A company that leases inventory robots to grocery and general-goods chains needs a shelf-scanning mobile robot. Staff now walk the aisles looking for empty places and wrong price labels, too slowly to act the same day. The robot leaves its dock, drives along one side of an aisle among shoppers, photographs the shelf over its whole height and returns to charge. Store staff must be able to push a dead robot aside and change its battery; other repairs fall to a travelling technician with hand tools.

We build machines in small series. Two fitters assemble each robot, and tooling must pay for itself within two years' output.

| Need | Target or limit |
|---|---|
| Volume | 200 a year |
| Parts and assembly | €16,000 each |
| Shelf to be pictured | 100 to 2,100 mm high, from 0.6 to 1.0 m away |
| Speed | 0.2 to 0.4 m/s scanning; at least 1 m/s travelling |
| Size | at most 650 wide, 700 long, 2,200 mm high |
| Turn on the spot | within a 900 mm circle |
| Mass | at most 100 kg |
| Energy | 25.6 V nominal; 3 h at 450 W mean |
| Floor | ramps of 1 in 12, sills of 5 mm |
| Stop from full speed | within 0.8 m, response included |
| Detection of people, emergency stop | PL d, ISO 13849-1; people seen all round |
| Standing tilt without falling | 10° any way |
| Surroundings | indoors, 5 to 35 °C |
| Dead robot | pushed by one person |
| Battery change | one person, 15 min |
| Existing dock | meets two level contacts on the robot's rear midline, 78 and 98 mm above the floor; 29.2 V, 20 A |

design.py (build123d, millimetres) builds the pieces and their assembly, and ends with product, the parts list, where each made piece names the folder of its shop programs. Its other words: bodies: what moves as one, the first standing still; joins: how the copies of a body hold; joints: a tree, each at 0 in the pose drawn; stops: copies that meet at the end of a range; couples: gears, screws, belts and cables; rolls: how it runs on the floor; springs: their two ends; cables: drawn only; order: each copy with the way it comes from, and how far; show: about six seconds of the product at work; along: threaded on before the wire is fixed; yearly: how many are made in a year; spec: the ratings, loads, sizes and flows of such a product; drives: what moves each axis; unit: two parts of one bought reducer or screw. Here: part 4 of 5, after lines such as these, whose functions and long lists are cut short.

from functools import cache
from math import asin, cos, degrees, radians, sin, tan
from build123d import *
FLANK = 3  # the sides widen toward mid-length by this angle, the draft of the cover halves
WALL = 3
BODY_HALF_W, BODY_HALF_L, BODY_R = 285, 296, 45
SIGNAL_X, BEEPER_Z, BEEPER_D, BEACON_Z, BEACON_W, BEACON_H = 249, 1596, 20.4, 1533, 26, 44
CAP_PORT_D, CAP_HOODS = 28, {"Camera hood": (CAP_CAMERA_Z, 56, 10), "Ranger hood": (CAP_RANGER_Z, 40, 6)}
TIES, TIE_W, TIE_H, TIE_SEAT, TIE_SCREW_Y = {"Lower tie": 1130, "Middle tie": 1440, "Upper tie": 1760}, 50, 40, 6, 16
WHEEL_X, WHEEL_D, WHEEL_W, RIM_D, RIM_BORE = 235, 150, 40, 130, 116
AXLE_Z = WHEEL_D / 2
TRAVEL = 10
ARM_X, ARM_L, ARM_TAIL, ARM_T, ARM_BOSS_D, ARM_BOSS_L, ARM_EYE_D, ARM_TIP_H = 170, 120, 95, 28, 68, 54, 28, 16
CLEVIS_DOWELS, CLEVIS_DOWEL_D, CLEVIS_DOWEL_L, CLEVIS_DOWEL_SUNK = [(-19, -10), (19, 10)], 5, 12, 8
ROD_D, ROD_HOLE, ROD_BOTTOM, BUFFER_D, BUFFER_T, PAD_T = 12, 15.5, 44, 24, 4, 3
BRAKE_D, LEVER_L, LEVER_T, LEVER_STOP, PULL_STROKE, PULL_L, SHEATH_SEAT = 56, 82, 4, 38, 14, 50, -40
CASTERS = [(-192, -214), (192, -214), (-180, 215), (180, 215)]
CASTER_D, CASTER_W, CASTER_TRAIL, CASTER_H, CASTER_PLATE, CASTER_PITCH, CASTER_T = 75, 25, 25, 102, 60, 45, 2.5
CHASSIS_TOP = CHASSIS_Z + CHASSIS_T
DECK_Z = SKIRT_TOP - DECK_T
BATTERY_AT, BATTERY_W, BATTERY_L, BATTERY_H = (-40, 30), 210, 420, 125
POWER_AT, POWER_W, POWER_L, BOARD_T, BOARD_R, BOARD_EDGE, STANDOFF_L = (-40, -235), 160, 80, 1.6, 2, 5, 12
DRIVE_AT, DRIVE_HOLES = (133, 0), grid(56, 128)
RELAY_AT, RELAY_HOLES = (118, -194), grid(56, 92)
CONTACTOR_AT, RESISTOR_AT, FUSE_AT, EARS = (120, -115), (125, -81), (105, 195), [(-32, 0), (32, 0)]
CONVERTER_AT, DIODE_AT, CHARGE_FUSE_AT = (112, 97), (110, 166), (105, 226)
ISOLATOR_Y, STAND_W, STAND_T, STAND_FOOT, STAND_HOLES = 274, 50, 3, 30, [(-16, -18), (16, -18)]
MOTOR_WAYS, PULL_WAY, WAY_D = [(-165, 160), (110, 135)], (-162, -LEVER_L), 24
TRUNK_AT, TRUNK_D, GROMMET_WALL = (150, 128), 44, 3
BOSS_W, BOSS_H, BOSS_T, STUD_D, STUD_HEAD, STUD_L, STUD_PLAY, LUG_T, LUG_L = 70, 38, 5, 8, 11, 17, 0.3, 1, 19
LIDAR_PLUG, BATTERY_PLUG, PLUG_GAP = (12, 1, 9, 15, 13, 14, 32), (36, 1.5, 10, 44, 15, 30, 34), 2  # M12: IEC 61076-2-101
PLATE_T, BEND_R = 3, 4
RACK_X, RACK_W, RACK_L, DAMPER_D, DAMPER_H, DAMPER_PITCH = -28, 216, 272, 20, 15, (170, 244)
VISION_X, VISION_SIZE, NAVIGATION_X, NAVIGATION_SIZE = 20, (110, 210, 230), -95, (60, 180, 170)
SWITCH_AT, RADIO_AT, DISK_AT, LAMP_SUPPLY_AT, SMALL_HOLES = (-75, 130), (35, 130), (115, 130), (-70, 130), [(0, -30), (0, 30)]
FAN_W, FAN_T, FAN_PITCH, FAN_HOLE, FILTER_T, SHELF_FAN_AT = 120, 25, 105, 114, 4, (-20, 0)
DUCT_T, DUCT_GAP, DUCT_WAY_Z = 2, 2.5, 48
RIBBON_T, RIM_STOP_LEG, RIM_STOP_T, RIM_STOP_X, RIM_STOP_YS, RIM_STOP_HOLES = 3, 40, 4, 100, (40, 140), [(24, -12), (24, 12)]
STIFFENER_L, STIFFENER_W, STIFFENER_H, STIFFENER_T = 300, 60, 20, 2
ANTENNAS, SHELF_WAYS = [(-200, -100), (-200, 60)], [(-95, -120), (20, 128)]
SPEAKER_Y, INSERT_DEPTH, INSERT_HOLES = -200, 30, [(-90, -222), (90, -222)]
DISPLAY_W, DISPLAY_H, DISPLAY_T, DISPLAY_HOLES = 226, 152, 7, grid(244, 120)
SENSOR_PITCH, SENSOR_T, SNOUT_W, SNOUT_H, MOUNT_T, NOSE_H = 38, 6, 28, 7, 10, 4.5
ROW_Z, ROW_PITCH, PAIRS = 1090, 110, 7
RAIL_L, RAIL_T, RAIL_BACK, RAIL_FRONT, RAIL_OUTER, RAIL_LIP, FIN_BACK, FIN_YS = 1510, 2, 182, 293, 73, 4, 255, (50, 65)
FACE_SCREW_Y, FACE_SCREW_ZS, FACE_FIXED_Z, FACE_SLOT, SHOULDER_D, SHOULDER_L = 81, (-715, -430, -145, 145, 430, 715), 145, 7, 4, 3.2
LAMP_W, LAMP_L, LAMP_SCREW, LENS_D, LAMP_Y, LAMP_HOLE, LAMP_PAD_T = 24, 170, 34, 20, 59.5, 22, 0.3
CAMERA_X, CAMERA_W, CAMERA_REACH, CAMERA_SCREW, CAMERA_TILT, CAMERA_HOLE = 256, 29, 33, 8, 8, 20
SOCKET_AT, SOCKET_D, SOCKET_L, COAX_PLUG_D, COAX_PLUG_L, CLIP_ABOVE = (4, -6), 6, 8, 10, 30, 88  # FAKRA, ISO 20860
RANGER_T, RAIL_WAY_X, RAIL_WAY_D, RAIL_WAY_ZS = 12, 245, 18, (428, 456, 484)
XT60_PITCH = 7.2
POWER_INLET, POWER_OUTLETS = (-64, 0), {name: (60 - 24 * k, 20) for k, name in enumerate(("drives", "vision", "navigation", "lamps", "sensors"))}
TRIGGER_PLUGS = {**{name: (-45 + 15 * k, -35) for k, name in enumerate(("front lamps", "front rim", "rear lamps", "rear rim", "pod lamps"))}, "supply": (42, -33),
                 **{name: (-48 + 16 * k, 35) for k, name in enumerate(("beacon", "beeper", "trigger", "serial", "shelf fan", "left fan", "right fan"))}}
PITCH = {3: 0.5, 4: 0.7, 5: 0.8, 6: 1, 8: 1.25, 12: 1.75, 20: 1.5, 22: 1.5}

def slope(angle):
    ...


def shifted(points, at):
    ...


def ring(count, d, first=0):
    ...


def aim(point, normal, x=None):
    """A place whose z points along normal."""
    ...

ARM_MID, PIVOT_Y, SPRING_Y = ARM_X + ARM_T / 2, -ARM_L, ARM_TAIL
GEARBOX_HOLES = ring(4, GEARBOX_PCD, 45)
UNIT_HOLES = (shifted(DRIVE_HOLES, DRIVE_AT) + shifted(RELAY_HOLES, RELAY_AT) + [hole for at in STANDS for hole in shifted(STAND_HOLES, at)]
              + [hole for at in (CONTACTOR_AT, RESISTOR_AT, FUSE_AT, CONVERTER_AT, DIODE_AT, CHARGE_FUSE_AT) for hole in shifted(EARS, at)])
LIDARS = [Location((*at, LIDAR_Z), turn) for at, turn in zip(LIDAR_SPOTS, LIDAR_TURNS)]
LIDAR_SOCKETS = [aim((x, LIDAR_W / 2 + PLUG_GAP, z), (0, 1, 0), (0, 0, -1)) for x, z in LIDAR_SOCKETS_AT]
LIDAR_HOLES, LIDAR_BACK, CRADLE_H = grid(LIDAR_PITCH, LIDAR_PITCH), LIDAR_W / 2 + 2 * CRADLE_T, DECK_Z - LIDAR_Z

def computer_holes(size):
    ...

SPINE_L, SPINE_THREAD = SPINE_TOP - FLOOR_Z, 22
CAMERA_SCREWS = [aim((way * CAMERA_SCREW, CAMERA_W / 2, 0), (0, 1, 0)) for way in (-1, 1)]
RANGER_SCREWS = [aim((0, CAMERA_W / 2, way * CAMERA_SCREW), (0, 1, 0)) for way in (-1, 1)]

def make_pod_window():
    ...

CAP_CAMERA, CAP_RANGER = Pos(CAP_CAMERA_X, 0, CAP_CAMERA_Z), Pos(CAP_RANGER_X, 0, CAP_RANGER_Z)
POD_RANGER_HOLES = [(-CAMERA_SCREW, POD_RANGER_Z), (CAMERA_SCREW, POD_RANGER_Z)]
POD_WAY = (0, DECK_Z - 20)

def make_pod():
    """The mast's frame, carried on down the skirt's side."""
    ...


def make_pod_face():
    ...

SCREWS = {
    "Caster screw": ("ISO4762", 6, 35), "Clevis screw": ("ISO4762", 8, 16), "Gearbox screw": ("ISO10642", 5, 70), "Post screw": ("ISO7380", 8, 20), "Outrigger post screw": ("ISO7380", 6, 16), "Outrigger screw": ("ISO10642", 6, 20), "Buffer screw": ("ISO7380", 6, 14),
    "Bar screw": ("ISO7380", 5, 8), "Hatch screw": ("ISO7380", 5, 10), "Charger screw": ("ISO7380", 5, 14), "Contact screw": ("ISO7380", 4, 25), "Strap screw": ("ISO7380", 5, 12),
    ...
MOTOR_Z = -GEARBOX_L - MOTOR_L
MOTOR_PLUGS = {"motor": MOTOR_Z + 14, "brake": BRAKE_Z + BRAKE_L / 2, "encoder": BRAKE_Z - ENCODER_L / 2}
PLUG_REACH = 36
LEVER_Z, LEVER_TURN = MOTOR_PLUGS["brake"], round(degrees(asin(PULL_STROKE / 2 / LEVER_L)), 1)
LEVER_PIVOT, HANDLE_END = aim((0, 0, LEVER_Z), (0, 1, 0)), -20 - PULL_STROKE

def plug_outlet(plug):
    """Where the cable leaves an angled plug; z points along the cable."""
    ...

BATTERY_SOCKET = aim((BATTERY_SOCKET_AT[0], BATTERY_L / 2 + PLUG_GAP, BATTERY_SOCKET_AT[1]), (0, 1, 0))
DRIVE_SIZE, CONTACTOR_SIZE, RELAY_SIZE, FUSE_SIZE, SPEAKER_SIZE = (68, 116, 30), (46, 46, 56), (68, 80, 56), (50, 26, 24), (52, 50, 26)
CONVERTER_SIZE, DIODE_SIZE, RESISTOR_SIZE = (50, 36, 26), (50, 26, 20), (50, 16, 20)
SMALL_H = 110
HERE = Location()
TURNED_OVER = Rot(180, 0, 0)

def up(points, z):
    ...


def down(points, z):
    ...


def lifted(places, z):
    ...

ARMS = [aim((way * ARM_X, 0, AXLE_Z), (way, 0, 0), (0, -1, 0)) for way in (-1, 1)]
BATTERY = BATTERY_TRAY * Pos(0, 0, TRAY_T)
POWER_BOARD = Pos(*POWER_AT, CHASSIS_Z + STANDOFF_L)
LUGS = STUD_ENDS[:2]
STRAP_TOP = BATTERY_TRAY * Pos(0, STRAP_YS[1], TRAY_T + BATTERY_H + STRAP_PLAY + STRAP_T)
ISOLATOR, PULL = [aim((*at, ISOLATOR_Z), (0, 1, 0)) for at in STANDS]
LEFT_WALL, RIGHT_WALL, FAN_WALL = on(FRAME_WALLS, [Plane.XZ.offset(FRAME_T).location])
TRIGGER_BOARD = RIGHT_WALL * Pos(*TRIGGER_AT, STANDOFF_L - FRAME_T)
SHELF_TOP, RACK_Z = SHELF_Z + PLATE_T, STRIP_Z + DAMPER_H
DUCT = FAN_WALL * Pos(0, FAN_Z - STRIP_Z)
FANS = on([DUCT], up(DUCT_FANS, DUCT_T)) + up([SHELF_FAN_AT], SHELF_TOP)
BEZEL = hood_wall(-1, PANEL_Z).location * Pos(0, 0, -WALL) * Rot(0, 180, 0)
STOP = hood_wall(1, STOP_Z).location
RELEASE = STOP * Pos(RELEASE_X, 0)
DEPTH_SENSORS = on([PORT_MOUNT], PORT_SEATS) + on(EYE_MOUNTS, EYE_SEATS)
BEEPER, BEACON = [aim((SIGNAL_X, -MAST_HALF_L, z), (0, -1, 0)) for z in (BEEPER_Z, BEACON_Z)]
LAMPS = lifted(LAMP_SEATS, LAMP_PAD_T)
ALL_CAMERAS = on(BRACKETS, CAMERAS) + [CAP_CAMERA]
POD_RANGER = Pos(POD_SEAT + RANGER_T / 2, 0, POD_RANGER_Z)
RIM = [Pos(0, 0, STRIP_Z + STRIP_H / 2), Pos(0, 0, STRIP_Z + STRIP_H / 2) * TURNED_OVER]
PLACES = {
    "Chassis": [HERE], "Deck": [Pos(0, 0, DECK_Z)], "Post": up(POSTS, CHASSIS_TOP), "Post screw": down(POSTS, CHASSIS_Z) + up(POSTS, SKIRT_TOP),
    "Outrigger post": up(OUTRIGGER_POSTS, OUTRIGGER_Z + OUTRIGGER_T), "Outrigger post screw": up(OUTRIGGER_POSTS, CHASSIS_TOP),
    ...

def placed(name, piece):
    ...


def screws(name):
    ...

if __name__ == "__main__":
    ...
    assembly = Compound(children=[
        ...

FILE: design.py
        *placed("Pod", make_pod()),  # Pod
        *placed("Pod face", make_pod_face()),  # Pod face
        *placed("Pod window", make_pod_window()),  # Pod window
        *screws("Pod screw"),  # Pod screw
    ])


# ---------------------------------------------------------------- pieces

BAR, SHEET, PROFILE, STEEL = "aluminium 6061-T6", "aluminium 5052-H32", "aluminium 6063-T6", "mild steel S235"
GREY, DARK, BLACK, POWDER = "#c6c9c4 plastic", "#47484c plastic", "black plastic", "black paint"
MADE = {
    "Chassis": ("structural steel S355", POWDER), "Deck": (SHEET, POWDER), "Post": (BAR, "aluminium"), "Outrigger post": (BAR, "aluminium"), "Outrigger": (STEEL, POWDER), "Caster pad": (BAR, "aluminium"), "Drive arm": (BAR, "aluminium"), "Axle": ("steel C45", "blackened steel"),
    "Wheel hub": (BAR, "aluminium"), "Tyre": ("TPU", "black rubber"), "Sleeve": ("stainless steel 304", "stainless steel"), "Bearing cap": (BAR, "aluminium"), "Pivot pin": ("stainless steel 304", "stainless steel"),
    "Clevis": (BAR, "aluminium"), "Spring": ("spring steel", "blackened steel"), "Guide rod": ("stainless steel 304", "stainless steel"), "Battery tray": (SHEET, "aluminium"), "Battery strap": (STEEL, POWDER),
    "Battery keeper": (STEEL, POWDER), "Isolator stand": (STEEL, POWDER), "Rim stop": (PROFILE, "aluminium"), "Air duct": (SHEET, "aluminium"), "Stiffener": (SHEET, "aluminium"),
    "Power board": ("FR4", "green plastic"), "Trigger board": ("FR4", "green plastic"), "Lamp board": ("FR4", "white plastic"), "Hatch bar": (STEEL, "zinc steel"), "Hatch": ("ABS", DARK),
    "Charge block": ("PA12", BLACK), "Contact": ("copper", "nickel"), "Lidar cradle": (SHEET, "aluminium"), "Front skirt": ("ABS", DARK), "Rear skirt": ("ABS", DARK), "Skirt block": ("ABS", DARK),
    "Neck bar": (PROFILE, POWDER), "Spacer": (BAR, POWDER), "Body floor": (SHEET, POWDER), "Left wall": (SHEET, "aluminium"), "Right wall": (SHEET, "aluminium"), "Fan wall": (SHEET, "aluminium"),
    "Computer tray": (SHEET, "aluminium"), "Shelf": (SHEET, POWDER), "Recess insert": ("PA12", BLACK), "Light strip": ("acrylic", "#f4f6ff plastic"), "Front cover": ("PC-ABS", GREY), "Rear cover": ("PC-ABS", GREY),
    "Cover block": ("ABS", GREY), "Port mount": ("PA12", BLACK), "Eye mount": ("PA12", BLACK), "Hood": ("PC-ABS", GREY), "Hood block": ("ABS", GREY), "Lit panel": ("acrylic", "clear"), "Bezel": ("PA12", BLACK),
    "Mast foot": (BAR, "#55565c paint"), "Spine": (PROFILE, "aluminium"), "Mast clamp": (PROFILE, "aluminium"), "Lamp rail": (PROFILE, "black aluminium"), "Camera bracket": (PROFILE, "black aluminium"),
    "Head bracket": (SHEET, "aluminium"), "Mast cap": ("ABS", "#2c2c2f plastic"), **dict.fromkeys(CAP_HOODS, ("ABS", "#2c2c2f plastic")),
    "Mast front": ("PC-ABS", GREY), "Mast rear": ("PC-ABS", GREY), "Mast side": ("PC-ABS", GREY), "Mast block": ("ABS", GREY),
    "Optical face": ("acrylic", BLACK), "Mast window": ("acrylic", "clear"), "Pod plate": (SHEET, "aluminium"), "Pod": ("PC-ABS", GREY), "Pod face": ("acrylic", BLACK), "Pod window": ("acrylic", "clear"),
    "Door": ("ABS", DARK), "Door bar": (STEEL, "zinc steel"), "Seam tongue": ("ABS", DARK), "Contact post": ("brass C360", "nickel"), "Lamp pad": ("silicone", "grey rubber"), **dict.fromkeys(TIES, ("PA12", BLACK))}
STANDARD = {
    **{name: "{} M{}x{}".format(*size) for name, size in SCREWS.items()}, "Sensor screw": "TAPPING 2.9x13", "Display screw": "TAPPING 2.9x9.5",
    "Caster nut": "ISO7040 M6", "Antenna nut": "ISO7040 M6", "Foot nut": "ISO7040 M8", "Clamp nut": "ISO7040 M8", "Wheel nut": "ISO7040 M12", "Keeper bolt": "ISO4017 M5x12",
    "Bearing inner ring": "BEARING 6004", "Bearing outer ring": "BEARING 6004", "E-clip": "DIN6799 9", "Bump pad": "FOOT 20x3", "Dowel": "ISO2338 6x16", "Peg": "ISO2338 3x6", "Standoff": "STANDOFF M3x12",
    "Clevis dowel": f"ISO2338 {CLEVIS_DOWEL_D}x{CLEVIS_DOWEL_L}",
    **dict.fromkeys(("Chassis nut M4", "Fan nut", "Shelf nut", "Cap nut"), "CLINCH M4"), **dict.fromkeys(("Chassis nut M5", "Frame nut", "Tab nut"), "CLINCH M5"), "Deck nut": "CLINCH M6",
    **dict.fromkeys(("Skirt insert", "Cover insert", "Hood insert"), "INSERT M5x9"), **dict.fromkeys(("Mast insert", "Tie insert"), "INSERT M4x8")}


def threads(places, d, depth, male=False, pitch=None):
    return [{"male": male, "d": d, "pitch": pitch or PITCH[d], "from": list(place.position), "to": list((place * Pos(0, 0, -depth)).position)} for place in places]


def plug_threads(places, plug, male=False):
    d, pitch, length = plug[:3]
    return threads(lifted(places, length), d, length, male, pitch)


def bought(name, material, finish, grams, tapped=None):
    return {"bought": name, "material": material, "finish": finish, "grams": grams, **({"threads": tapped} if tapped else {})}


# The brakes give 5 Nm a wheel: they stop the robot at 1.4 m/s2, which keeps all four casters down, and hold it on a slope of 1 in 7
GEARMOTOR = "brushless servo motor 24 V 105 W 3000 rpm with planetary gearbox 20:1, 0.25 Nm brake with release lever, and 1024-line safety encoder"
PULL_CABLE = "Bowden cable with self-locking T-handle, 14 stroke, and signal contact"
CASTER = "swivel castor 75 x 25, polyurethane tread, plate 60 x 60"
STOP_SWITCH, MAIN_SWITCH = "emergency stop switch 22 mm, latching, two channels, 24 V 3 A", "battery isolator switch 48 V 100 A"
RELEASE_SWITCH = "push button 22 mm, momentary, 24 V 3 A"
SOUNDER, MARKER = "panel buzzer 24 V 0.3 W", "self-adhesive LED marker lamp 24 V 0.5 W"
UNITS = {
    "Gearbox": bought(GEARMOTOR, "steel", "steel", 760, threads(up(GEARBOX_HOLES, 0), 5, 12)), "Gearbox output": bought(GEARMOTOR, "steel", "steel", 240),
    "Motor": bought(GEARMOTOR, "steel", POWDER, 720), "Rotor": bought(GEARMOTOR, "steel", "steel", 240), "Brake": bought(GEARMOTOR, "steel", "zinc steel", 300), "Encoder": bought(GEARMOTOR, "ABS", BLACK, 50),
    "Brake lever": bought(GEARMOTOR, "steel", "zinc steel", 30), "Brake pull": bought(PULL_CABLE, "steel", "zinc steel", 130, threads([HERE], 22, 16, True)),
    "Brake handle": bought(PULL_CABLE, "steel", "#e0b81c paint", 30), "Pull nut": bought(PULL_CABLE, "steel", "zinc steel", 12, threads([Pos(0, 0, 5)], 22, 5)),
    "Caster plate": bought(CASTER, "steel", "zinc steel", 130), "Caster fork": bought(CASTER, "steel", "blackened steel", 190), "Caster wheel": bought(CASTER, "PA6", BLACK, 120),
    "Key": bought("parallel key DIN 6885 B 6x6x18", "steel", "steel", 5), "Support ring": bought("support ring DIN 988 30x42x2.5", "steel", "steel", 13), "Lip seal": bought("shaft seal 25x35x7", "rubber NBR", "black rubber", 6),
    "Pivot bush": bought("flanged polymer bush 12x14x12", "acetal (POM)", "dark grey plastic", 1), "Buffer": bought("rubber washer 11.7x24x4", "rubber NR", "black rubber", 2),
    "Buffer washer": bought("wide washer 6.4x24x1.6", "steel", "zinc steel", 5), "Wheel washer": bought("hardened washer DIN 6340 13x35x5", "steel", "zinc steel", 32),
    "Battery": bought("LiFePO4 battery pack 25.6 V 60 Ah with protection board, thermistor, a gauge that reports charge, current and temperature on CAN, and a touch-proof socket with pilot contact",
                      "steel", "#2458a8 paint", 16000, plug_threads([BATTERY_SOCKET], BATTERY_PLUG, True)),
    "Battery plug": bought("keyed angled battery plug with coupling nut, 4 poles of 50 A and 4 signal poles", "PA6", "#e07818 plastic", 90, plug_threads([HERE], BATTERY_PLUG)),
    "Motor drive": bought("dual brushless motor driver 10 to 40 V, 2 x 15 A, with separate 24 V logic supply, two-channel safe torque off (PL e), quick-stop input, encoder outputs and CAN", "aluminium", POWDER, 350),
    "Contactor": bought("DC contactor 24 V 50 A with mirror contact and coil suppressor", "PA6", BLACK, 190), "Precharge resistor": bought("wirewound resistor 100 ohm in an aluminium case", "aluminium", "aluminium", 30),
    "Safety relay": bought("programmable safety relay (PL e) 24 V 5 W with two encoder inputs for speed and direction, 16 safe inputs, 16 safe outputs and Ethernet", "PA6", "#e0b81c plastic", 350),
    "Main fuse": bought("MIDI fuse 40 A 32 V in its holder", "PA6", BLACK, 50),
    "Charge fuse": bought("MIDI fuse 30 A 32 V in its holder", "PA6", BLACK, 50), "Charge diode": bought("ideal diode module 40 V 50 A", "aluminium", POWDER, 40),
    "Sensor supply": bought("DC-DC converter, 18 to 36 V in, 24 V 2.5 A out", "aluminium", POWDER, 90), "Battery pad": bought("self-adhesive foam pad 100 x 20 x 6", "foam", "black rubber", 2),
    "Isolator": bought(MAIN_SWITCH, "PA6", BLACK, 110, threads([Pos(0, 0, 8)], 22, 8 + STAND_T, True)), "Isolator knob": bought(MAIN_SWITCH, "PA6", "#c0281e plastic", 20, threads([Pos(0, 0, 10)], 22, 10)),
    "Ring lug": bought("ring lug M4 for 4 mm2", "copper", "nickel", 2), "Contact washer": bought("conical washer DIN 6796 4.3x9x1", "steel", "zinc steel", 0.4),
    "Lidar": bought("safety laser scanner (lidar) 270 degrees, protective field 2 m, range 10 m, 16 field sets on four select inputs, two OSSD outputs, Ethernet, 24 V 4 W", "PC", "#14161e plastic", 250,
                    threads(down(LIDAR_HOLES, 0), 3, 8) + plug_threads(LIDAR_SOCKETS, LIDAR_PLUG, True)),
    "Lidar plug": bought("keyed angled M12 plug with coupling nut, moulded on its lead", "TPU", BLACK, 18, plug_threads([HERE], LIDAR_PLUG)),
    "Lidar collar": bought("open grommet for a 56 hole in a 6 mm plate", "rubber EPDM", "black rubber", 7),
    "Face screw": bought("shoulder screw M3 with shoulder 4 x 3.2", "steel", "blackened steel", 1, threads([Pos(0, 0, -SHOULDER_L)], 3, RAIL_LIP, True)),
    "Camera plug": bought("straight FAKRA coax plug", "PA6", "#2a8c8c plastic", 3),
    "Cable bushing": bought("push-in cable bushing 24", "PA6", BLACK, 2), "Trunk sleeve": bought("snap-in cable sleeve 44 x 31", "PA6", BLACK, 12), "Stud grommet": bought("grommet for an 8 mm ball stud", "rubber EPDM", "black rubber", 2),
    "Rail bushing": bought("push-in cable bushing 18", "PA6", BLACK, 1), **dict.fromkeys(("Cable clip", "Strap clip"), bought("self-adhesive wire saddle 14 x 17", "PA6", BLACK, 1)),
    "Ball stud": bought("ball stud 8 mm, M5", "steel", "zinc steel", 5, threads([HERE], 5, 8, True)),
    "Damper": bought("bobbin damper 20 x 15, M5 both ends", "steel", "black rubber", 14, threads([TURNED_OVER, Pos(0, 0, DAMPER_H)], 5, 6)),
    "Vision computer": bought("vision computer with graphics processor, fan and 16 GMSL camera ports, 18 to 36 V, 180 W", "aluminium", "dark grey paint", 4500, threads(down(computer_holes(VISION_SIZE), 0), 4, 9)),
    "Navigation computer": bought("navigation computer 9 to 36 V, 45 W, finned case", "aluminium", "aluminium", 1600, threads(down(computer_holes(NAVIGATION_SIZE), 0), 4, 9)),
    **{name: bought(what, "aluminium", POWDER, grams, threads(down(SMALL_HOLES, 0), 4, 8)) for name, what, grams in (
        ("Network switch", "Ethernet switch with PoE 24 V 6 W", 340), ("Radio", "Wi-Fi and LTE router, PoE, 5 W", 180), ("Disk", "solid-state drive 2 TB, USB, 5 V 3 W", 110),
        ("Lamp supply", "DC-DC converter, 18 to 36 V in, 24 V 6.3 A out", 500))},
    "Fan": bought("fan 120 x 25, 24 V 3 W", "PBT-GF30", BLACK, 150), "Fan filter": bought("finger guard with dust mesh, 120", "ABS", BLACK, 25),
    "Antenna": bought("stub antenna with M6 stud", "ABS", BLACK, 20, threads([HERE], 6, 14, True)), "Speaker": bought("boxed loudspeaker 4 ohm 3 W", "ABS", BLACK, 60),
    "Rim lamp": bought("LED ribbon in a clear sleeve 10 x 3, 24 V 5 W", "PVC", "white plastic", 35), "Display": bought("10 inch display module 5 V 5 W", "aluminium", "#ffffff plastic", 380),
    "Depth sensor": bought("time-of-flight depth sensor, 70 x 60 degrees, USB, 5 V 1 W", "ABS", "#101018 plastic", 15),
    "Stop button": bought(STOP_SWITCH, "PA6", "#c0281e plastic", 35, threads([HERE], 22, 16, True)), "Stop contacts": bought(STOP_SWITCH, "PA6", BLACK, 40, threads([Pos(0, 0, -WALL - STIFFENER_T)], 22, 13)),
    "Release button": bought(RELEASE_SWITCH, "PA6", "#2a62c8 plastic", 15, threads([HERE], 22, 16, True)),
    "Release contacts": bought(RELEASE_SWITCH, "PA6", BLACK, 30, threads([Pos(0, 0, -WALL - STIFFENER_T)], 22, 13)),
    "Stop legend": bought("yellow legend disc 60", "ABS", "#f0c814 plastic", 3),
    "T-nut": bought("T-slot nut M5 for slot 8, with sprung ball", "steel", "zinc steel", 10, threads([Pos(0, 0, -1)], 5, 6.5)), "Lamp lens": bought("self-adhesive triple spot lens 20", "PC", "clear", 2),
    "Camera": bought("GMSL camera 12 MP with M12 lens, 12 V 2.5 W and trigger over its coax", "aluminium", POWDER, 55, threads(CAMERA_SCREWS, 3, 7)),
    "Ranger": bought("laser distance sensor, USB, 5 V 0.5 W", "aluminium", POWDER, 20, threads(RANGER_SCREWS + [aim((-RANGER_T / 2, y, 0), (-1, 0, 0)) for y, z in POD_RANGER_HOLES], 3, 7)),
    "Beeper": bought(SOUNDER, "ABS", BLACK, 8, threads([HERE], 20, 17, True)), "Beeper nut": bought(SOUNDER, "ABS", BLACK, 1, threads([Pos(0, 0, 4)], 20, 4)),
    "Beacon": bought(MARKER, "ABS", BLACK, 12), "Beacon lens": bought(MARKER, "PC", "#ffffff plastic", 2)}


def copies(name, numbers=None):
    return [f"{name}-{n}" for n in numbers or range(1, len(PLACES[name]) + 1)]


def share(name, k, parts=2):
    """The numbers of the k-th of so many equal runs of a piece's copies."""
    each = len(PLACES[name]) // parts
    return range(k * each + 1, (k + 1) * each + 1)


def joined(how, name, *hosts):
    """The copies of a piece, shared out evenly among the hosts."""
    names = copies(name)
    return [[copy, hosts[k * len(hosts) // len(names)], how] for k, copy in enumerate(names)]


# ---------------------------------------------------------------- axes

SIDES = ("left", "right")
CORNERS = ("front left", "front right", "rear left", "rear right")
ARM_PARTS = ("Drive arm", "Pivot bush", "Gearbox", "Motor", "Brake", "Encoder", "Support ring", "Bearing outer ring", "Bearing cap", "Lip seal", "Gearbox screw")
WHEEL_PARTS = ("Axle", "Key", "Wheel hub", "Tyre", "Gearbox output", "Bearing inner ring", "Sleeve", "Wheel washer", "Wheel nut")
ARM_UP = round(degrees(asin(TRAVEL / ARM_L)), 2)
ARM_DOWN = round(degrees(asin((AXLE_Z - ARM_TIP_H / 2 - ROD_BOTTOM - BUFFER_T) / (ARM_L + ARM_TAIL + BUFFER_D / 2))), 2)
BODIES = {"frame": ["Chassis-1"], "brake handle": ["Brake handle-1"]}
JOINTS = [{"name": "brake handle", "type": "slide", "on": "frame", "moves": "brake handle", "at": list(PULL.position), "axis": [0, 1, 0], "range": [0, PULL_STROKE], "holds_by": ["Brake handle-1", "Brake pull-1"]}]
for k, side in enumerate(SIDES):
    way = 2 * k - 1
    BODIES[f"{side} arm"] = [copy for name in ARM_PARTS for copy in copies(name, share(name, k))]
    BODIES[f"{side} wheel"] = [copy for name in WHEEL_PARTS for copy in copies(name, share(name, k))]
    BODIES[f"{side} rotor"], BODIES[f"{side} lever"] = [f"Rotor-{k + 1}"], [f"Brake lever-{k + 1}"]
    JOINTS += [{"name": f"{side} arm", "type": "hinge", "on": "frame", "moves": f"{side} arm", "at": [way * ARM_MID, PIVOT_Y, AXLE_Z], "axis": [1, 0, 0], "range": [-ARM_DOWN, ARM_UP]},
               {"name": f"{side} wheel", "type": "hinge", "on": f"{side} arm", "moves": f"{side} wheel", "at": [way * WHEEL_X, 0, AXLE_Z], "axis": [1, 0, 0]},
               {"name": f"{side} rotor", "type": "hinge", "on": f"{side} arm", "moves": f"{side} rotor", "at": [way * (ARM_X + MOTOR_Z), 0, AXLE_Z], "axis": [1, 0, 0]},
               {"name": f"{side} lever", "type": "hinge", "on": f"{side} arm", "moves": f"{side} lever", "at": [way * (ARM_X + LEVER_Z), 0, AXLE_Z], "axis": [0, 0, -way], "range": [0, LEVER_TURN]}]
for n, (corner, (x, y)) in enumerate(zip(CORNERS, CASTERS), 1):
    BODIES[f"{corner} fork"], BODIES[f"{corner} caster"] = [f"Caster fork-{n}"], [f"Caster wheel-{n}"]
    JOINTS += [{"name": f"{corner} swivel", "type": "hinge", "on": "frame", "moves": f"{corner} fork", "at": [x, y, 88], "axis": [0, 0, 1]},
               {"name": f"{corner} caster", "type": "hinge", "on": f"{corner} fork", "moves": f"{corner} caster", "at": [x, y + CASTER_TRAIL, CASTER_D / 2], "axis": [1, 0, 0]}]

JOINS = [
    *joined("press", "Pivot bush", *copies("Drive arm")), *joined("press", "Bearing inner ring", *copies("Axle")), *joined("press", "Lip seal", *copies("Bearing cap")),
    *joined("overmould", "Tyre", *copies("Wheel hub")), *joined("snap", "E-clip", *copies("Pivot pin")), *joined("glue", "Bump pad", "Chassis-1"),
    *joined("press", "Clevis dowel", *copies("Clevis")),
    *joined("press", "Chassis nut M4", "Chassis-1"), *joined("press", "Chassis nut M5", "Chassis-1"), *joined("press", "Standoff", "Chassis-1", "Right wall-1"), *joined("press", "Deck nut", "Deck-1"),
    *joined("press", "Frame nut", *2 * ["Left wall-1", "Right wall-1", "Fan wall-1"]), *joined("press", "Fan nut", "Fan wall-1"), *joined("press", "Shelf nut", "Shelf-1"), *joined("press", "Tab nut", "Shelf-1"),
    *joined("press", "Cap nut", "Head bracket-1"), *joined("press", "Cable bushing", *2 * ["Chassis-1"], *2 * ["Shelf-1"], "Air duct-1", "Pod plate-1", "Chassis-1"),
    *joined("press", "Rail bushing", "Lamp rail-1"), *joined("glue", "Cable clip", "Lamp rail-1"), *joined("glue", "Strap clip", "Battery strap-2"),
    *joined("glue", "Battery pad", "Battery keeper-1"), *joined("glue", "Stiffener", "Hood-1"),
    *joined("snap", "Trunk sleeve", "Body floor-1"), *joined("press", "Stud grommet", "Shelf-1"), *joined("press", "Lidar collar", "Deck-1"), *joined("press", "Peg", "Spine-1"),
    *joined("press", "Camera plug", *copies("Camera")), *joined("press", "Tie insert", *[f"{name}-1" for name in TIES]),
    *joined("glue", "Seam tongue", "Front skirt-1", "Rear skirt-1", "Front cover-1", "Rear cover-1"),
    *joined("press", "Dowel", "Mast foot-1"), *[join for part in ("Skirt", "Cover", "Hood", "Mast") for join in joined("press", f"{part} insert", *copies(f"{part} block"))],
    *joined("glue", "Skirt block", "Front skirt-1", "Rear skirt-1"), *joined("glue", "Cover block", "Front cover-1", "Rear cover-1"), *joined("glue", "Hood block", "Hood-1"),
    *joined("glue", "Mast block", *2 * ["Mast side-1"], *3 * ["Mast front-1"], *2 * ["Mast side-2"], *3 * ["Mast rear-1"]), *joined("snap", "Ball stud", *copies("Stud grommet")),
    *joined("glue", "Light strip", "Body floor-1"), *joined("glue", "Rim lamp", *copies("Light strip")), *joined("glue", "Port mount", "Front cover-1"), *joined("glue", "Eye mount", "Mast front-1", "Mast rear-1"),
    *joined("glue", "Bezel", "Hood-1"), *joined("glue", "Lit panel", "Bezel-1"), *joined("glue", "Beacon", "Mast front-1"), *joined("glue", "Lamp lens", *copies("Lamp board")),
    *[[f"{name}-1", "Mast cap-1", "glue"] for name in CAP_HOODS], *joined("glue", "Mast window", "Optical face-1"), *joined("glue", "Pod window", "Pod face-1")]


# ---------------------------------------------------------------- order of assembly

ABOVE, BELOW, FRONT, REAR, LEFT, RIGHT = (0, 0, 1), (0, 0, -1), (0, -1, 0), (0, 1, 0), (-1, 0, 0), (1, 0, 0)


def put(what, way=None, travel=0):
    return [{"put": [what] if isinstance(what, str) else what, **({"from": list(way), "travel": travel} if way else {})}]


def fit(name, numbers=None, travel=50, axis=ABOVE):
    """Copies come in along an axis of their own; those that come the same way go in together."""
    ways = {}
    for n in numbers or range(1, len(PLACES[name]) + 1):
        place = PLACES[name][n - 1]
        ways.setdefault(tuple(round(v, 5) + 0 for v in (place * Pos(axis)).position - place.position), []).append(f"{name}-{n}")
    return [step for way, names in ways.items() for step in put(names, way, travel)]


def group(name, *steps):
    return [{"group": name, "steps": [step for run in steps for step in run]}]


def drive_steps(k):
    """A drive comes off downward as a whole: take off the front outrigger, then pull its three plugs, the release cable, the buffer's screw and the clevis screws."""
    n, side, out = k + 1, SIDES[k], 2 * k - 1
    mine = lambda name, travel=50, axis=ABOVE: fit(name, share(name, k), travel, axis)
    return [*group(f"{side} wheel", put(f"Wheel hub-{n}"), [{"put": [f"Tyre-{n}"], "in_place": "poured"}]),  # injected round the primed hub in its mould
            *group(f"{side} cap", put(f"Bearing cap-{n}"), mine("Lip seal", 20)),
            *group(f"{side} clevis", put(f"Clevis-{n}"), mine("Clevis dowel", 20)),
            *group(f"{side} drive", put(f"Drive arm-{n}"), mine("Pivot bush", 20), mine("Support ring", 40),
                   *[put([f"Bearing inner ring-{b}", f"Bearing outer ring-{b}"], (out, 0, 0), 40) for b in (2 * n - 1, 2 * n)], mine("Axle", 110, BELOW),
                   put([f"{name}-{n}" for name in ("Gearbox", "Gearbox output", "Motor", "Rotor", "Brake", "Brake lever", "Encoder")], (-out, 0, 0), 40),
                   put(f"@{side} cap", (out, 0, 0), 60), mine("Gearbox screw", 120), mine("Sleeve", 60), mine("Key", 40, RIGHT), put(f"@{side} wheel", (out, 0, 0), 70),
                   mine("Wheel washer"), mine("Wheel nut"), put(f"@{side} clevis", ABOVE, 80), mine("Pivot pin", 70, BELOW), mine("E-clip", 30, LEFT))]


def block_steps(part, numbers, host, travel=40):
    """Each block takes its insert, and is then glued to its cover."""
    inserts = [step for n in numbers for step in group(f"{part.lower()} block {n}", put(f"{part} block-{n}"), fit(f"{part} insert", [n], 20))]
    ways = [fit(f"{part} block", [n], travel, FRONT if part == "Mast" else RIGHT)[0] for n in numbers]
    return inserts + put(host) + [{**way, "put": [f"@{part.lower()} block {n}"]} for n, way in zip(numbers, ways)]


def sensor_steps(mount, numbers):
    screws_of = [2 * n - k for n in numbers for k in (0, 1)]
    return fit(*mount, 30, BELOW) + fit("Depth sensor", numbers, 30, BELOW) + fit("Sensor screw", screws_of, 30)


def lamp_steps(numbers):
    pairs = [2 * n - k for n in numbers for k in (0, 1)]
    return fit("Lamp pad", numbers) + fit("Lamp board", numbers) + fit("Lamp screw", pairs) + fit("Lamp lens", pairs)


def plug_steps(numbers):
    """Each plug is brought in from the shelf's side, and pushed up onto its socket."""
    return [{"put": [f"Camera plug-{n}"], "path": [[round(v, 2) for v in (place * Pos(0, 0, SOCKET_L + 4)).position - place.position], [80, 0, 0]]}
            for n in numbers for place in [PLACES["Camera plug"][n - 1]]]


ORDER = [
    *put("Chassis-1"), *fit("Chassis nut M4"), *fit("Chassis nut M5"), *fit("Standoff", share("Standoff", 0), 70, BELOW), *fit("Bump pad", axis=BELOW), *fit("Cable bushing", (1, 2, 7)),
    *put(copies("Hatch bar"), FRONT, 50), *fit("Door bar", axis=REAR), *fit("Bar screw"),
    *group("charger", put("Charge block-1"), fit("Contact"), fit("Contact post", axis=BELOW), fit("Contact washer", (3, 4)), fit("Contact screw", (3, 4))),
    *put("@charger", REAR, 40), *fit("Charger screw"), *fit("Ring lug"), *fit("Contact washer", (1, 2)), *fit("Contact screw", (1, 2)),
    *fit("Caster pad", travel=80, axis=BELOW), *[step for n in range(1, 5) for step in put([f"Caster {part}-{n}" for part in ("plate", "fork", "wheel")], BELOW, 60)], *fit("Caster screw", travel=110), *fit("Caster nut"),
    *drive_steps(0), *drive_steps(1), *put("@left drive", BELOW, 170), *put("@right drive", BELOW, 170), *fit("Clevis screw", travel=60),
    *fit("Post"), *fit("Post screw", share("Post screw", 0), 140),
    *fit("Outrigger post", axis=BELOW), *fit("Outrigger post screw"), *fit("Outrigger", axis=BELOW), *fit("Outrigger screw"),
    *fit("Battery tray", travel=160), *fit("Battery strap", travel=160), *fit("Strap screw", travel=160), *fit("Strap clip"),
    *[step for name in ("Motor drive", "Contactor", "Precharge resistor", "Safety relay", "Main fuse", "Sensor supply", "Charge diode", "Charge fuse", "Isolator stand", "Power board") for step in fit(name, travel=160)],
    *fit("Unit screw", range(1, len(UNIT_HOLES) + 1), 160), *fit("Board screw", share("Board screw", 0), 160), *fit("Isolator", axis=BELOW), *fit("Isolator knob"),
    *put(["Brake pull-1", "Brake handle-1"], REAR, 70), *fit("Pull nut", travel=60), *fit("Spring", travel=200),
    *[step for k in range(2) for step in group(f"lidar {k + 1}", put(f"Lidar cradle-{k + 1}"), fit("Lidar", [k + 1], 70, FRONT), fit("Lidar screw", share("Lidar screw", k)))],
    *group("deck", put("Deck-1"), fit("Deck nut"), fit("Lidar collar", travel=20), put(["@lidar 1", "@lidar 2"], BELOW, 80), fit("Cradle screw"), fit("Lidar plug", travel=30),
           fit("Guide rod", axis=BELOW), fit("Rod screw")),
    *put("@deck", ABOVE, 240), *fit("Post screw", share("Post screw", 1)), *fit("Buffer", travel=60), *fit("Buffer washer", travel=60), *fit("Buffer screw", travel=60),
    *[step for k in range(PAIRS) for step in group(f"camera pair {k + 1}", put(f"Camera bracket-{k + 1}"), put(copies("Camera", (2 * k + 1, 2 * k + 2)), RIGHT, 50), fit("Camera screw", range(4 * k + 1, 4 * k + 5), 20))],
    *[step for k in range(2) for step in group(f"lamp column {k + 1}", put(f"Lamp rail-{k + 1}"), lamp_steps(range(k * PAIRS + 1, (k + 1) * PAIRS + 1)),
                                                *([] if k else [fit("Rail bushing"), fit("Cable clip")]))],
    *[step for k, name in enumerate(TIES) for step in group(name.lower(), put(f"{name}-1"), fit("Tie insert", share("Tie insert", k, len(TIES)), 20))],

    *group("mast", put("Spine-1"), fit("Peg", travel=20), put("Mast foot-1", BELOW, 30), fit("Spine screw"), fit("Dowel", axis=BELOW), put(copies("T-nut"), ABOVE, SPINE_L),
           put("@lamp column 1", FRONT, 60), put("@lamp column 2", REAR, 60), fit("Rail screw", travel=60),
           put([f"@camera pair {k + 1}" for k in range(PAIRS)], RIGHT, 80), fit("Bracket screw", travel=80), plug_steps(range(1, 2 * PAIRS + 1)),
           put([f"@{name.lower()}" for name in TIES], LEFT, 30), fit("Tie screw"),
           group("head", put("Head bracket-1"), fit("Cap nut", travel=80)), put("@head", ABOVE, 30), fit("Head screw", travel=170),
           put(["Camera-15", "Ranger-1"], FRONT, 60), fit("Camera screw", range(4 * PAIRS + 1, 4 * PAIRS + 5)),
           [{"put": ["Camera plug-15"], "path": [[0, 0, -SOCKET_L - 4], [0, -60, 0]]}],
           group("cap", put("Mast cap-1"), fit("Camera hood"), fit("Ranger hood")), put("@cap", ABOVE, 150), fit("Cap screw")),
    *put("@mast", ABOVE, 40), *fit("Neck bar", (1, 2)), *fit("Neck bar", (3,)), *fit("Spacer"),
    *group("computers", put("Computer tray-1"), fit("Vision computer"), fit("Navigation computer"), fit("Computer screw"), fit("Damper", axis=BELOW), fit("Damper screw", share("Damper screw", 0), 250)),
    *group("left wall", put("Left wall-1"), fit("Frame nut", (1, 2, 7, 8), 10), fit("Network switch"), fit("Radio"), fit("Disk"), fit("Wall screw", range(1, 7))),
    *group("right wall", put("Right wall-1"), fit("Frame nut", (3, 4, 9, 10), 10), fit("Standoff", share("Standoff", 1), 30, BELOW), fit("Trigger board"), fit("Board screw", share("Board screw", 1)),
           fit("Lamp supply"), fit("Wall screw", (7, 8))),
    *group("fan wall", put("Fan wall-1"), fit("Frame nut", (5, 6, 11, 12), 10), fit("Fan nut"), fit("Air duct"), fit("Fan", (1, 2), 90), fit("Fan filter", (1, 2), 90),
           fit("Fan screw", range(1, 9), 90), fit("Cable bushing", (5,))),
    *group("body frame", put("Body floor-1"), fit("Rim stop"), fit("Rim screw"), put("@computers", ABOVE, 30), fit("Damper screw", share("Damper screw", 1)), put(["@left wall", "@right wall", "@fan wall"], ABOVE, 260), fit("Frame screw", share("Frame screw", 0))),
    {"put": ["@body frame"], "path": [[0, 0, 20], [-620, 0, 0]]}, *fit("Neck screw", travel=420), *fit("Foot bolt", travel=60), {"put": copies("Foot nut"), "path": [[0, 0, -25], [200, 0, 0]]}, *fit("Trunk sleeve"),
    *group("pod lamps", put("Pod plate-1"), fit("Cable bushing", (6,)), lamp_steps((15, 16)), put("Ranger-2", RIGHT, 30), fit("Ranger screw")), *put("@pod lamps", RIGHT, 40), *fit("Sill screw"),
    *group("front skirt", block_steps("Skirt", share("Skirt block", 0), "Front skirt-1"), fit("Seam tongue", [1], 30, RIGHT)),
    *group("rear skirt", block_steps("Skirt", share("Skirt block", 1), "Rear skirt-1"), fit("Seam tongue", [2], 30, RIGHT)),
    *put("@front skirt", FRONT, 320), *put("@rear skirt", REAR, 320), *fit("Skirt screw", travel=80), *fit("Door screw", (1, 2)), *put("Hatch-1", FRONT, 40), *fit("Hatch screw"),
    *put("Pod-1", RIGHT, 40), *group("pod face", put("Pod face-1"), fit("Pod window")), *put("@pod face", RIGHT, 30), *fit("Pod screw"),
    *group("front mast side", block_steps("Mast", (1, 2), "Mast side-1")), *group("rear mast side", block_steps("Mast", (6, 7), "Mast side-2")),
    *group("mast front", block_steps("Mast", (3, 4, 5), "Mast front-1"), sensor_steps(("Eye mount", [1]), (2, 3)), fit("Beeper"), fit("Beeper nut"), put(["Beacon-1", "Beacon lens-1"], FRONT, 30)),
    *group("mast rear", block_steps("Mast", (8, 9, 10), "Mast rear-1"), sensor_steps(("Eye mount", [2]), (4, 5))),
    *[{"put": [f"@{name} mast side"], "path": [[0, 0, RIM_STOP_LEG + 5], [0, 260 * way, 0]]} for name, way in (("front", -1), ("rear", 1))], *put("@mast front", FRONT, 260), *put("@mast rear", REAR, 260),
    *fit("Block screw"), *fit("Back screw"),
    *group("optical face", put("Optical face-1"), fit("Mast window")), *put("@optical face", RIGHT, 30), *fit("Face screw"),
    *group("shelf", put("Shelf-1"), fit("Shelf nut"), fit("Tab nut", travel=20), fit("Stud grommet"), fit("Cable bushing", (3, 4)), fit("Fan", (3,)), fit("Fan filter", (3,)), fit("Fan screw", range(9, 13)),
           fit("Recess insert"), fit("Speaker"), fit("Unit screw", range(len(UNIT_HOLES) + 1, len(PLACES["Unit screw"]) + 1)), fit("Antenna"), fit("Antenna nut")),
    {"put": ["@shelf"], "path": [[0, 0, 25], [-600, 0, 0]]}, *fit("Frame screw", share("Frame screw", 1)), *put("Mast clamp-1", ABOVE, 70), *fit("Clamp screw"), *fit("Clamp bolt", travel=80), *fit("Clamp nut", travel=25),
    *[step for n in (1, 2) for step in group(f"light strip {n}", put(f"Light strip-{n}"), put(f"Rim lamp-{n}", ABOVE, 30)) + put(f"@light strip {n}", (0, 2 * n - 3, 0), 320)],
    *group("front cover", block_steps("Cover", share("Cover block", 0), "Front cover-1"), sensor_steps(("Port mount", [1]), (1,)), fit("Seam tongue", [3], 30, RIGHT)),
    *group("rear cover", block_steps("Cover", share("Cover block", 1), "Rear cover-1"), fit("Seam tongue", [4], 30, RIGHT)),
    *put("@front cover", FRONT, 320), *put("@rear cover", REAR, 320), *fit("Cover screw"),
    *group("hood", block_steps("Hood", (1, 2), "Hood-1"), fit("Ball stud"), fit("Bezel"), fit("Lit panel"), fit("Display"), fit("Display screw"),
           fit("Stiffener"), fit("Stop legend"), fit("Stop button"), fit("Release button"), fit("Stop contacts", axis=BELOW), fit("Release contacts", axis=BELOW)),
    {"put": ["@hood"], "path": [[0, 0, 340], [-600, 0, 0]]}, *fit("Hood screw"),
    *put("Battery-1", REAR, BATTERY_L + 80), *group("keeper", put("Battery keeper-1"), put("Battery pad-1", FRONT, 20)), *put("@keeper", REAR, 80), *fit("Keeper bolt", travel=20),
    *fit("Battery plug", travel=70), *put("Door-1", REAR, 40), *fit("Door screw", range(3, 7))]


# ---------------------------------------------------------------- cables

# Rails
#   Battery, 25.6 V (22 to 29.2), 40 A: battery plug, main fuse, isolator, power board. The pack's socket is dead until the plug bridges its pilot contact.
#     Its gauge tells the navigation computer its charge, its current both ways and its cells' temperatures, on a CAN lead of its own.
#   Charging, 29.2 V, 20 A: contacts, charge fuse, diode, the charge poles of the battery plug. The diode keeps the contacts dead away from the dock.
#   Drives, 25 A: contactor, the motor drive's power stage; from it the phases of each motor (4.4 A, 11 A peak). The precharge resistor lies across the contactor
#     and fills the drive's 1,000 uF within 0.5 s, at 0.3 A at most; it passes 2 W at most, too little to move the robot.
#   Vision, 15 A: that computer feeds and triggers the cameras over their coax, and gives 5 V to the rangers and the disk.
#   Navigation, 5 A: that computer gives 5 V to the depth sensors and the display, and drives the speaker.
#   Lamps, 7.5 A: lamp supply, 24 V; trigger board, which switches the three lamp chains (0.3 A a board), the rim lamps, the beacon and the beeper, and feeds the fans.
#     Its outgoing leads end in JST XH plugs: two poles for 24 V, three for the serial line, four for the 5 V trigger to the vision computer.
#   Sensors, 5 A: sensor supply, 24 V, 1.9 A of its 2.5, live whenever the isolator is on. It feeds the motor drive's logic (CAN, and 5 V for Hall sensors and encoders),
#     the network switch with the radio, and the safety relay with both lidars, both brakes (0.25 A each) and the contactor's coil.
# Stop circuit
#   Inputs of the safety relay: the stop button's two channels, both lidars' safety outputs, the brake handle's contact, the contactor's mirror contact, the release button,
#     both encoders (passed on by the motor drive), the drive's request to lift the brakes, and the navigation computer's request to dock.
#   Outputs: quick stop and two channels of safe torque off to the motor drive, the contactor's coil, both poles of each brake, and the lidars' field selection.
#   Start: 1 s after switch-on, with the mirror contact closed and no stop standing, the relay closes the contactor and frees the torque. It needs nothing from the drive for that;
#     the drive's request only lifts the brakes, which fall in when it parks, trips or finds a wheel held back.
#   A lidar's stop: the drive brakes on a ramp of 1.5 m/s2, which the relay watches; then torque goes off and the brakes fall in. The contactor stays shut,
#     and the robot goes on by itself when the field has been clear for 2 s.
#   Stop button, brake handle, a speed above 1.03 m/s (the drive is set to 1.0) or a fault: the contactor drops as well. The release button resets this, but only if the mirror contact shows that it did open.
#   Fields, chosen by the wheels' speed and direction, only on the side that the robot moves toward: 0.85 m at 1.0 m/s, 0.35 m at 0.4 m/s, and a circle of R640 in a turn on the spot.
#     At rest the navigation computer chooses the way out, which the relay holds it to, so the robot can back away from what stopped it.
#     For docking, astern at 0.1 m/s at most (it stops in 20 mm), the rear field leaves out the dock's outline.
# The brake handle lifts both brakes without power, for pushing: its sheath bears on the left lever, and its wire pulls the right one.

CABLES = []


def cable(d, *corners, finish="black rubber", starts_on="frame", ends_on="frame", bend=None):
    """A cable round these corners, each bent at four diameters, or at bend if given, and tighter where its legs are short; starts_on, ends_on: the bodies that carry its start and its last leg."""
    points = [Vector(corner) for corner in corners]
    legs = [b - a for a, b in zip(points, points[1:])]
    room = [leg.length * (0.95 if k in (0, len(legs) - 1) else 0.48) for k, leg in enumerate(legs)]
    through = [(points[0], legs[0])]
    for k, corner in enumerate(points[1:-1]):
        cut = min(bend or 4 * d, room[k], room[k + 1])
        through += [(corner - legs[k].normalized() * cut, legs[k]), (corner + legs[k + 1].normalized() * cut, legs[k + 1])]
    through.append((points[-1], legs[-1]))
    bodies = [starts_on] + (["frame"] * len(through) + [ends_on] * 2)[1 - len(through):]
    CABLES.append({"d": d, "finish": finish, "through": [[body, [round(v, 2) for v in at], [round(v, 3) for v in way.normalized()]] for body, (at, way) in zip(bodies, through)]})


def square(start, *moves):
    """Corners from start on; each move sets one coordinate, as "x", 120, or runs aslant, as "xz", (120, 40)."""
    corners = [tuple(start)]
    for axes, value in zip(moves[::2], moves[1::2]):
        new = dict(zip(axes, value if len(axes) > 1 else [value]))
        corner = tuple(new.get(name, old) for name, old in zip("xyz", corners[-1]))
        if (Vector(corner) - Vector(corners[-1])).length > 0.01:
            corners.append(corner)
    return corners


def wire(d, start, end, *moves, **words):
    """From start by the moves, then to end: a last move of two or three letters gives the order of its axes."""
    closing = [word for axis in moves[-1] for word in (axis, tuple(end)["xyz".index(axis)])]
    cable(d, *square(start, *moves[:-1], *closing), **words)


def spot(place, x=0, y=0, z=0):
    return tuple((place * Pos(x, y, z)).position)


def terminal(at, size, x=0, y=0):
    return (at[0] + x, at[1] + y, CHASSIS_TOP + size[2])


def relay_port(x, y):
    return terminal(RELAY_AT, RELAY_SIZE, x, y)


def drive_port(x, y):
    return terminal(DRIVE_AT, DRIVE_SIZE, x, y)


def contactor_port(x, y):
    return terminal(CONTACTOR_AT, CONTACTOR_SIZE, x, y)


def supply_port(x, y):
    return terminal(CONVERTER_AT, CONVERTER_SIZE, x, y)


def battery_lead(name):
    return spot(Pos(0, 0, BATTERY_LEADS[name]) * BATTERY * BATTERY_SOCKET * plug_outlet(BATTERY_PLUG))


def power_plug(name, y=0):
    return spot(POWER_BOARD, POWER_OUTLETS[name][0], POWER_OUTLETS[name][1] + y, BOARD_T + 1)


def trigger_plug(name):
    return spot(TRIGGER_BOARD, *TRIGGER_PLUGS[name], BOARD_T + 1)


def vision_port(x, y):
    return (VISION_X + x, y, RACK_Z + PLATE_T + VISION_SIZE[2])


def navigation_port(x, y):
    return (NAVIGATION_X + x, y, RACK_Z + PLATE_T + NAVIGATION_SIZE[2])


def wall_port(at, x, wall=LEFT_WALL):
    return spot(wall, at[0] + x, at[1] + SMALL_H / 2, 9)


def lamp_end(n, way):
    return spot(LAMPS[n], 0, way * (LAMP_L / 2 - 2), BOARD_T + 1.5)


def lane(name):
    """A cable's place in the sleeve between base and body."""
    row, column = divmod(TRUNK_LANES.index(name), 4)
    return (TRUNK_AT[0] + TRUNK_PITCH * (column - 1.5), TRUNK_AT[1] + TRUNK_PITCH * (row - 1))


def lidar_lead(k, j):
    return spot(LIDARS[k] * LIDAR_SOCKETS[j] * plug_outlet(LIDAR_PLUG))


RED, BLUE, YELLOW = "#c0281e rubber", "#2a62c8 rubber", "#e0b81c rubber"
TRUNK_LANES, TRUNK_PITCH = ("lamps", "switch", "stop", "pod lamps", "vision", "gauge", "relay", "ranger", "navigation", "rear lidar", "drive", "front lidar"), 8
BATTERY_LEADS = {"gauge": 10, "minus": 5.4, "plus": -0.7, "charge plus": -5.8, "charge minus": -9.9}
OVER_BATTERY, POWER_LANE, BATTERY_FRONT = DECK_Z - 7, 82, BATTERY_AT[1] - BATTERY_L / 2 - 11
ISOLATOR_POSTS = [spot(ISOLATOR, x, 0, -STAND_T - 34) for x in (-12, 12)]
INLET = [spot(POWER_BOARD, POWER_INLET[0], POWER_INLET[1] + y, BOARD_T + 1) for y in (-XT60_PITCH / 2, XT60_PITCH / 2)]
CHARGE_WAYS = shifted([(-3.5, 6.5), (3.5, 6.5)], MOTOR_WAYS[1])
RELAY_SIDES = [RELAY_AT[0] + way * RELAY_SIZE[0] / 2 for way in (-1, 1)]

# The battery plug's five leads lie in a bight with 120 of slack, so that the plug comes out of the door and clears the pack
BIGHT, BIGHT_Y = ("x", 100, "y", 227, "x", 175), 189
wire(6, battery_lead("plus"), terminal(FUSE_AT, FUSE_SIZE, -5, BIGHT_Y - FUSE_AT[1]), *BIGHT, "yxz", finish=RED)
wire(6, battery_lead("minus"), INLET[1], *BIGHT, "y", BIGHT_Y, "x", 75, "y", BATTERY_FRONT, "xyz")
wire(4, battery_lead("charge plus"), terminal(DIODE_AT, DIODE_SIZE, 12), *BIGHT, "yxz", finish=RED)
wire(4, battery_lead("charge minus"), spot(LUGS[0], -LUG_L, 0, 3), *BIGHT, "y", CHARGE_WAYS[1][1], "x", CHARGE_WAYS[1][0], "zyx")
wire(3, battery_lead("gauge"), navigation_port(-15, 75), *BIGHT, "y", BIGHT_Y, "x", lane("gauge")[0], "y", lane("gauge")[1], "z", 593, "xyz", finish=BLUE)
wire(4, spot(LUGS[1], -LUG_L, 0, 3), terminal(CHARGE_FUSE_AT, FUSE_SIZE, 7), "x", CHARGE_WAYS[0][0], "y", CHARGE_WAYS[0][1], "z", 180, "xy", terminal(CHARGE_FUSE_AT, FUSE_SIZE, 7)[:2], "z", finish=RED)
wire(4, terminal(CHARGE_FUSE_AT, FUSE_SIZE, -13), terminal(DIODE_AT, DIODE_SIZE, -18), "z", 165, "yz", finish=RED)
wire(6, ISOLATOR_POSTS[0], terminal(FUSE_AT, FUSE_SIZE, 14, 0), "yxz", finish=RED)
wire(6, ISOLATOR_POSTS[1], INLET[0], "y", 195, "z", 209, "yxz", finish=RED)
# Drives' power
wire(5, power_plug("drives"), contactor_port(-10, -10), "z", 199, "x", 78, "yxz", finish=RED)
wire(5, contactor_port(-10, 10), drive_port(-23, -45), "z", 197, "yz", finish=RED)
wire(5, power_plug("drives", XT60_PITCH), drive_port(-23, -20), "z", 172, "x", 76, "yxz")
for y, end in ((-10, terminal(RESISTOR_AT, RESISTOR_SIZE, 13)), (10, terminal(RESISTOR_AT, RESISTOR_SIZE, -9))):
    wire(2, contactor_port(-4, y), end, "z", 192, "xy", end[:2], "z", finish=RED)
# Sensor supply: in, and out to the relay and to the drive's logic
wire(4, power_plug("sensors"), supply_port(-4, 6), "z", 225.5, "x", POWER_LANE, "yxz")
wire(4, supply_port(-14, -6), relay_port(-20, 28), "z", 205, "yz")
wire(3, supply_port(4, -9), drive_port(-17, 25), "z", 175, "yz")
# Relay: torque off, quick stop and brake request; encoders; coil; mirror contact; lidars; brake handle
wire(5, relay_port(22, 28), drive_port(7, -45), "z", 207, "yz", finish=YELLOW)
wire(5, relay_port(22, 14), drive_port(7, -30), "z", 214, "yz", finish=YELLOW)
for x in (8, 14):
    wire(3, relay_port(x, 28), contactor_port(x - 2, -12), "z", 193, "yz", finish=YELLOW)
wire(5, lidar_lead(0, 0), (RELAY_SIDES[1], lidar_lead(0, 0)[1], 165), "zx", finish=YELLOW)
wire(5, lidar_lead(1, 0), (RELAY_SIDES[0], BATTERY_FRONT, 158), "z", 158, "xy", (-202, 150), "yx", finish=YELLOW)
wire(3, spot(PULL, 0, 8, -40), (RELAY_SIDES[0], BATTERY_FRONT, 148), "zyx", finish=YELLOW)
# Bowden cable: sheathed from its seat in the pull to the left lever; its wire, fast in the handle, goes on through that lever's eye to the right one
LEVER_EYES, BOWDEN_WAY = [spot(arm, LEVER_L, 0, LEVER_Z + LEVER_T / 2) for arm in ARMS], ("y", 40, "xy", (PULL_WAY[0], -20), "yzx")
wire(5, spot(PULL, z=SHEATH_SEAT), LEVER_EYES[0], *BOWDEN_WAY, ends_on="left lever", bend=40)
wire(1.5, spot(PULL, z=HANDLE_END), LEVER_EYES[0], *BOWDEN_WAY, finish="steel", starts_on="brake handle", ends_on="left lever", bend=40)
CABLES[-1]["through"].append(["right lever", [round(v, 2) for v in LEVER_EYES[1]], [1, 0, 0]])
# Motors and encoders hang on the drive, the brakes on the relay
MOTOR_PORTS = [(drive_port(-24, 45), relay_port(-14, 14), drive_port(-10, 45)), (drive_port(20, 45), relay_port(-2, 14), drive_port(13, 45))]
for k, side in enumerate(SIDES):
    ways = shifted([(0, -5.5), (12 * k - 6, 0), (6 - 12 * k, 0)], MOTOR_WAYS[k])
    for j, (part, d) in enumerate((("motor", 6), ("brake", 3), ("encoder", 4))):
        plug, (x, y), strap = spot(ARMS[k], -PLUG_REACH, 0, MOTOR_PLUGS[part]), ways[j], STRAP_TOP.position + (0, (-3.7, 1, 4.7)[j], 5.5)
        if k:
            across = (("z", 185, "y", y, "x", x), ("z", 200, "y", y), ("z", 193, "y", 105, "xy", (x, y)))[j]
        else:
            across = (*(("z", 232, "y", strap.Y) if part == "brake" else ("z", 180, "yz", (strap.Y, 220))), "z", strap.Z, "x", x, "z", 200, "y", y)
        wire(d, MOTOR_PORTS[k][j], plug, *across, "z", AXLE_Z + (22, 29, 34)[j], "x", plug[0], "y", 91, "yz", (60, AXLE_Z), "y", ends_on=f"{side} arm")

# The leads of the stop button and the display each lie in a bight over the shelf, so that they are plugged and unplugged with the hood raised
HOOD_BIGHT_Z, STOP_BIGHT, DISPLAY_BIGHT = SHELF_TOP + 25, (-160, 92), (110, -160)

# Between base and body
wire(6, power_plug("vision"), vision_port(30, 84), "z", 206, "x", POWER_LANE, "y", lane("vision")[1], "x", lane("vision")[0], "z", 586, "xyz")
wire(5, power_plug("navigation"), navigation_port(15, 75), "z", 212.5, "x", POWER_LANE, "y", lane("navigation")[1], "x", lane("navigation")[0], "z", 600, "xyz")
wire(5, power_plug("lamps"), wall_port(LAMP_SUPPLY_AT, 20, RIGHT_WALL), "z", 219, "x", POWER_LANE, "y", lane("lamps")[1], "x", lane("lamps")[0], "z", 420, "y", -5, "z", 515, "yxz")
wire(4, wall_port(LAMP_SUPPLY_AT, 45, RIGHT_WALL), trigger_plug("supply"), "z", 500, "x", 126, "yzx")
wire(4, supply_port(12, -6), wall_port(SWITCH_AT, -35), "z", 226, "xy", lane("switch"), "z", 578, "xz")
wire(4, relay_port(27, 0), wall_port(SWITCH_AT, -17), "z", 221, "xy", lane("relay"), "z", 614, "xyz", finish=BLUE)
wire(4, lidar_lead(1, 1), wall_port(SWITCH_AT, -7), "z", 185, "xy", (-153, 230), "z", OVER_BATTERY, "x", 70, "xz", (100, 244), "x", lane("rear lidar")[0], "y", lane("rear lidar")[1], "z", 628, "xyz", finish=BLUE)
wire(4, lidar_lead(0, 1), wall_port(SWITCH_AT, 3), "z", 192, "xy", lane("front lidar"), "z", 642, "xyz", finish=BLUE)
wire(4, drive_port(15, 0), navigation_port(-7, 75), "z", 214, "xy", lane("drive"), "z", 635, "xyz", finish=BLUE)
wire(4, relay_port(27, -14), spot(STOP, 0, 0, -48), "z", 228, "xy", lane("stop"), "z", 650, "xy", SHELF_WAYS[1], "z", HOOD_BIGHT_Z, "x", STOP_BIGHT[0], "y", STOP_BIGHT[1], "xzy", finish=YELLOW)
cable(3, spot(STOP, 20, 0, -36), spot(RELEASE, -20, 0, -36), finish=YELLOW)
cable(3, *square(trigger_plug("pod lamps"), "x", lane("pod lamps")[0], "y", lane("pod lamps")[1], "z", POD_WAY[1], "x", 215, "y", 90, "x", 250, "y", 4, "x", 285), (285, 35, 262), (283, LAMP_Y, 262), lamp_end(15, 1))
wire(3, lamp_end(15, -1), lamp_end(14, -1), "z", 60, "yz")
wire(3, spot(POD_RANGER, 0, -CAMERA_W / 2), vision_port(10, 84), "y", -34, "xz", (290, POD_WAY[1] - 5), "y", -4, "x", 200, "y", 60, "x", lane("ranger")[0], "y", lane("ranger")[1], "z", 621, "xyz")

for k, name in enumerate(("front", "rear")):
    way, first = 2 * k - 1, k * PAIRS
    column = sorted(range(first, first + PAIRS), key=lambda n: LAMPS[n].position.Z)
    end = lamp_end(column[0], -way)
    wire(3, trigger_plug(f"{name} lamps"), end, "x", 125 + 8 * k, "z", 320, *(("xy", end[:2], "z") if k else ("yxz",)))
    for low, high in zip(column, column[1:]):
        cable(3, lamp_end(low, way), lamp_end(high, -way))
    wire(3, trigger_plug(f"{name} rim"), spot(RIM[k], BODY_HALF_W - 200 * slope(FLANK) - WALL - RIBBON_T, -200), "x", 132, "z", 330, "y", way * 200, "x", 230, "zx")
for k, (name, way) in enumerate((("left fan", 1), ("right fan", -1))):
    wire(3, trigger_plug(name), spot(FANS[k], -way * (FAN_W / 2 + 1.5), 40, FAN_T / 2), "x", 126 - 6 * k, "y", spot(DUCT, z=DUCT_WAY_Z)[1], "z", 651 - 6 * k, "xzy")
wire(3, trigger_plug("shelf fan"), spot(FANS[2], 45, FAN_W / 2, FAN_T / 2), "x", 118, "z", 660, "x", 25, "y", SHELF_WAYS[1][1] - 5, "z", 735, "y", 90, "zy")
wire(3, trigger_plug("serial"), navigation_port(-15, 62), "x", 118, "z", 565, "xy", navigation_port(-15, 62)[:2], "z", finish=BLUE)
wire(3, trigger_plug("trigger"), vision_port(-10, 64), "x", 118, "z", 572, "xyz", finish=BLUE)
for k, (name, place, half) in enumerate((("beacon", BEACON, BEACON_W / 2 - 2.3), ("beeper", BEEPER, 10))):
    wire(3, spot(place, -half, 0, -13), trigger_plug(name), "x", 172 - 6 * k, "z", 545 - 6 * k, "x", 135 + 6 * k, "yzx")

for k, plug in enumerate(lifted(PLACES["Camera plug"], COAX_PLUG_L) + [CAP_RANGER * aim((0, -CAMERA_W / 2, 0), (0, -1, 0))]):
    row, column = divmod(k, 4)
    lane_x, exit_z = shifted(ring(6, 6.4), (RAIL_WAY_X, ROW_Z - RAIL_WAY_ZS[(k + 2) % 3]))[k // 3]
    lane_y = -27 - 3 * (k % 2)
    turn, port = spot(plug, z=12), vision_port(36 - 16 * row, -62 - 9 * column)
    cable(3, spot(plug), turn, *square((lane_x, lane_y, turn[2] - 12 * (k == len(ALL_CAMERAS))), "z", exit_z, "y", port[1], "x", port[0], "z", port[2]))
for k, sensor in enumerate(DEPTH_SENSORS[1:]):
    way = k // 2 * 2 - 1
    wire(3, spot(sensor, way * (SENSOR_PITCH / 2 + 4), 0, -SENSOR_T / 2), navigation_port(15 - 15 * (k % 2), 55 * way), "x", 186 - 7 * (k % 2), "z", 600 + 6 * k, "xyz")
wire(3, spot(DEPTH_SENSORS[0], -SENSOR_PITCH / 2 - 4, 0, -SENSOR_T / 2), navigation_port(15, -75), "xyz")
wire(5, spot(BEZEL, 40, 0, WALL + DISPLAY_T + 14), navigation_port(0, -75), "y", DISPLAY_BIGHT[1], "z", HOOD_BIGHT_Z, "x", DISPLAY_BIGHT[0],
     "y", SHELF_WAYS[0][1] + 3, "x", SHELF_WAYS[0][0], "z", 560, "yz")
wire(3, (0, SPEAKER_Y, SHELF_TOP + SPEAKER_SIZE[2]), navigation_port(-15, -75), "z", 750, "y", SHELF_WAYS[0][1] - 4, "x", SHELF_WAYS[0][0] - 3, "z", 540, "xy", navigation_port(-15, -75)[:2], "z")
wire(4, wall_port(SWITCH_AT, 45), navigation_port(-15, 40), "z", 545, "xz", finish=BLUE)
wire(4, wall_port(SWITCH_AT, 30), vision_port(-30, 55), "z", 580, "xz", finish=BLUE)
wire(4, wall_port(SWITCH_AT, 15), wall_port(RADIO_AT, -20), "z", 510, "yz", finish=BLUE)
wire(3, wall_port(DISK_AT, -10), vision_port(-38, -95), "z", 575, "xz")
for k, at in enumerate(ANTENNAS):
    wire(2, (*at, SHELF_TOP - 14), wall_port(RADIO_AT, 20 - 15 * k), "z", 620, "yxz")

SWIVELS = [f"{corner} swivel" for corner in CORNERS]
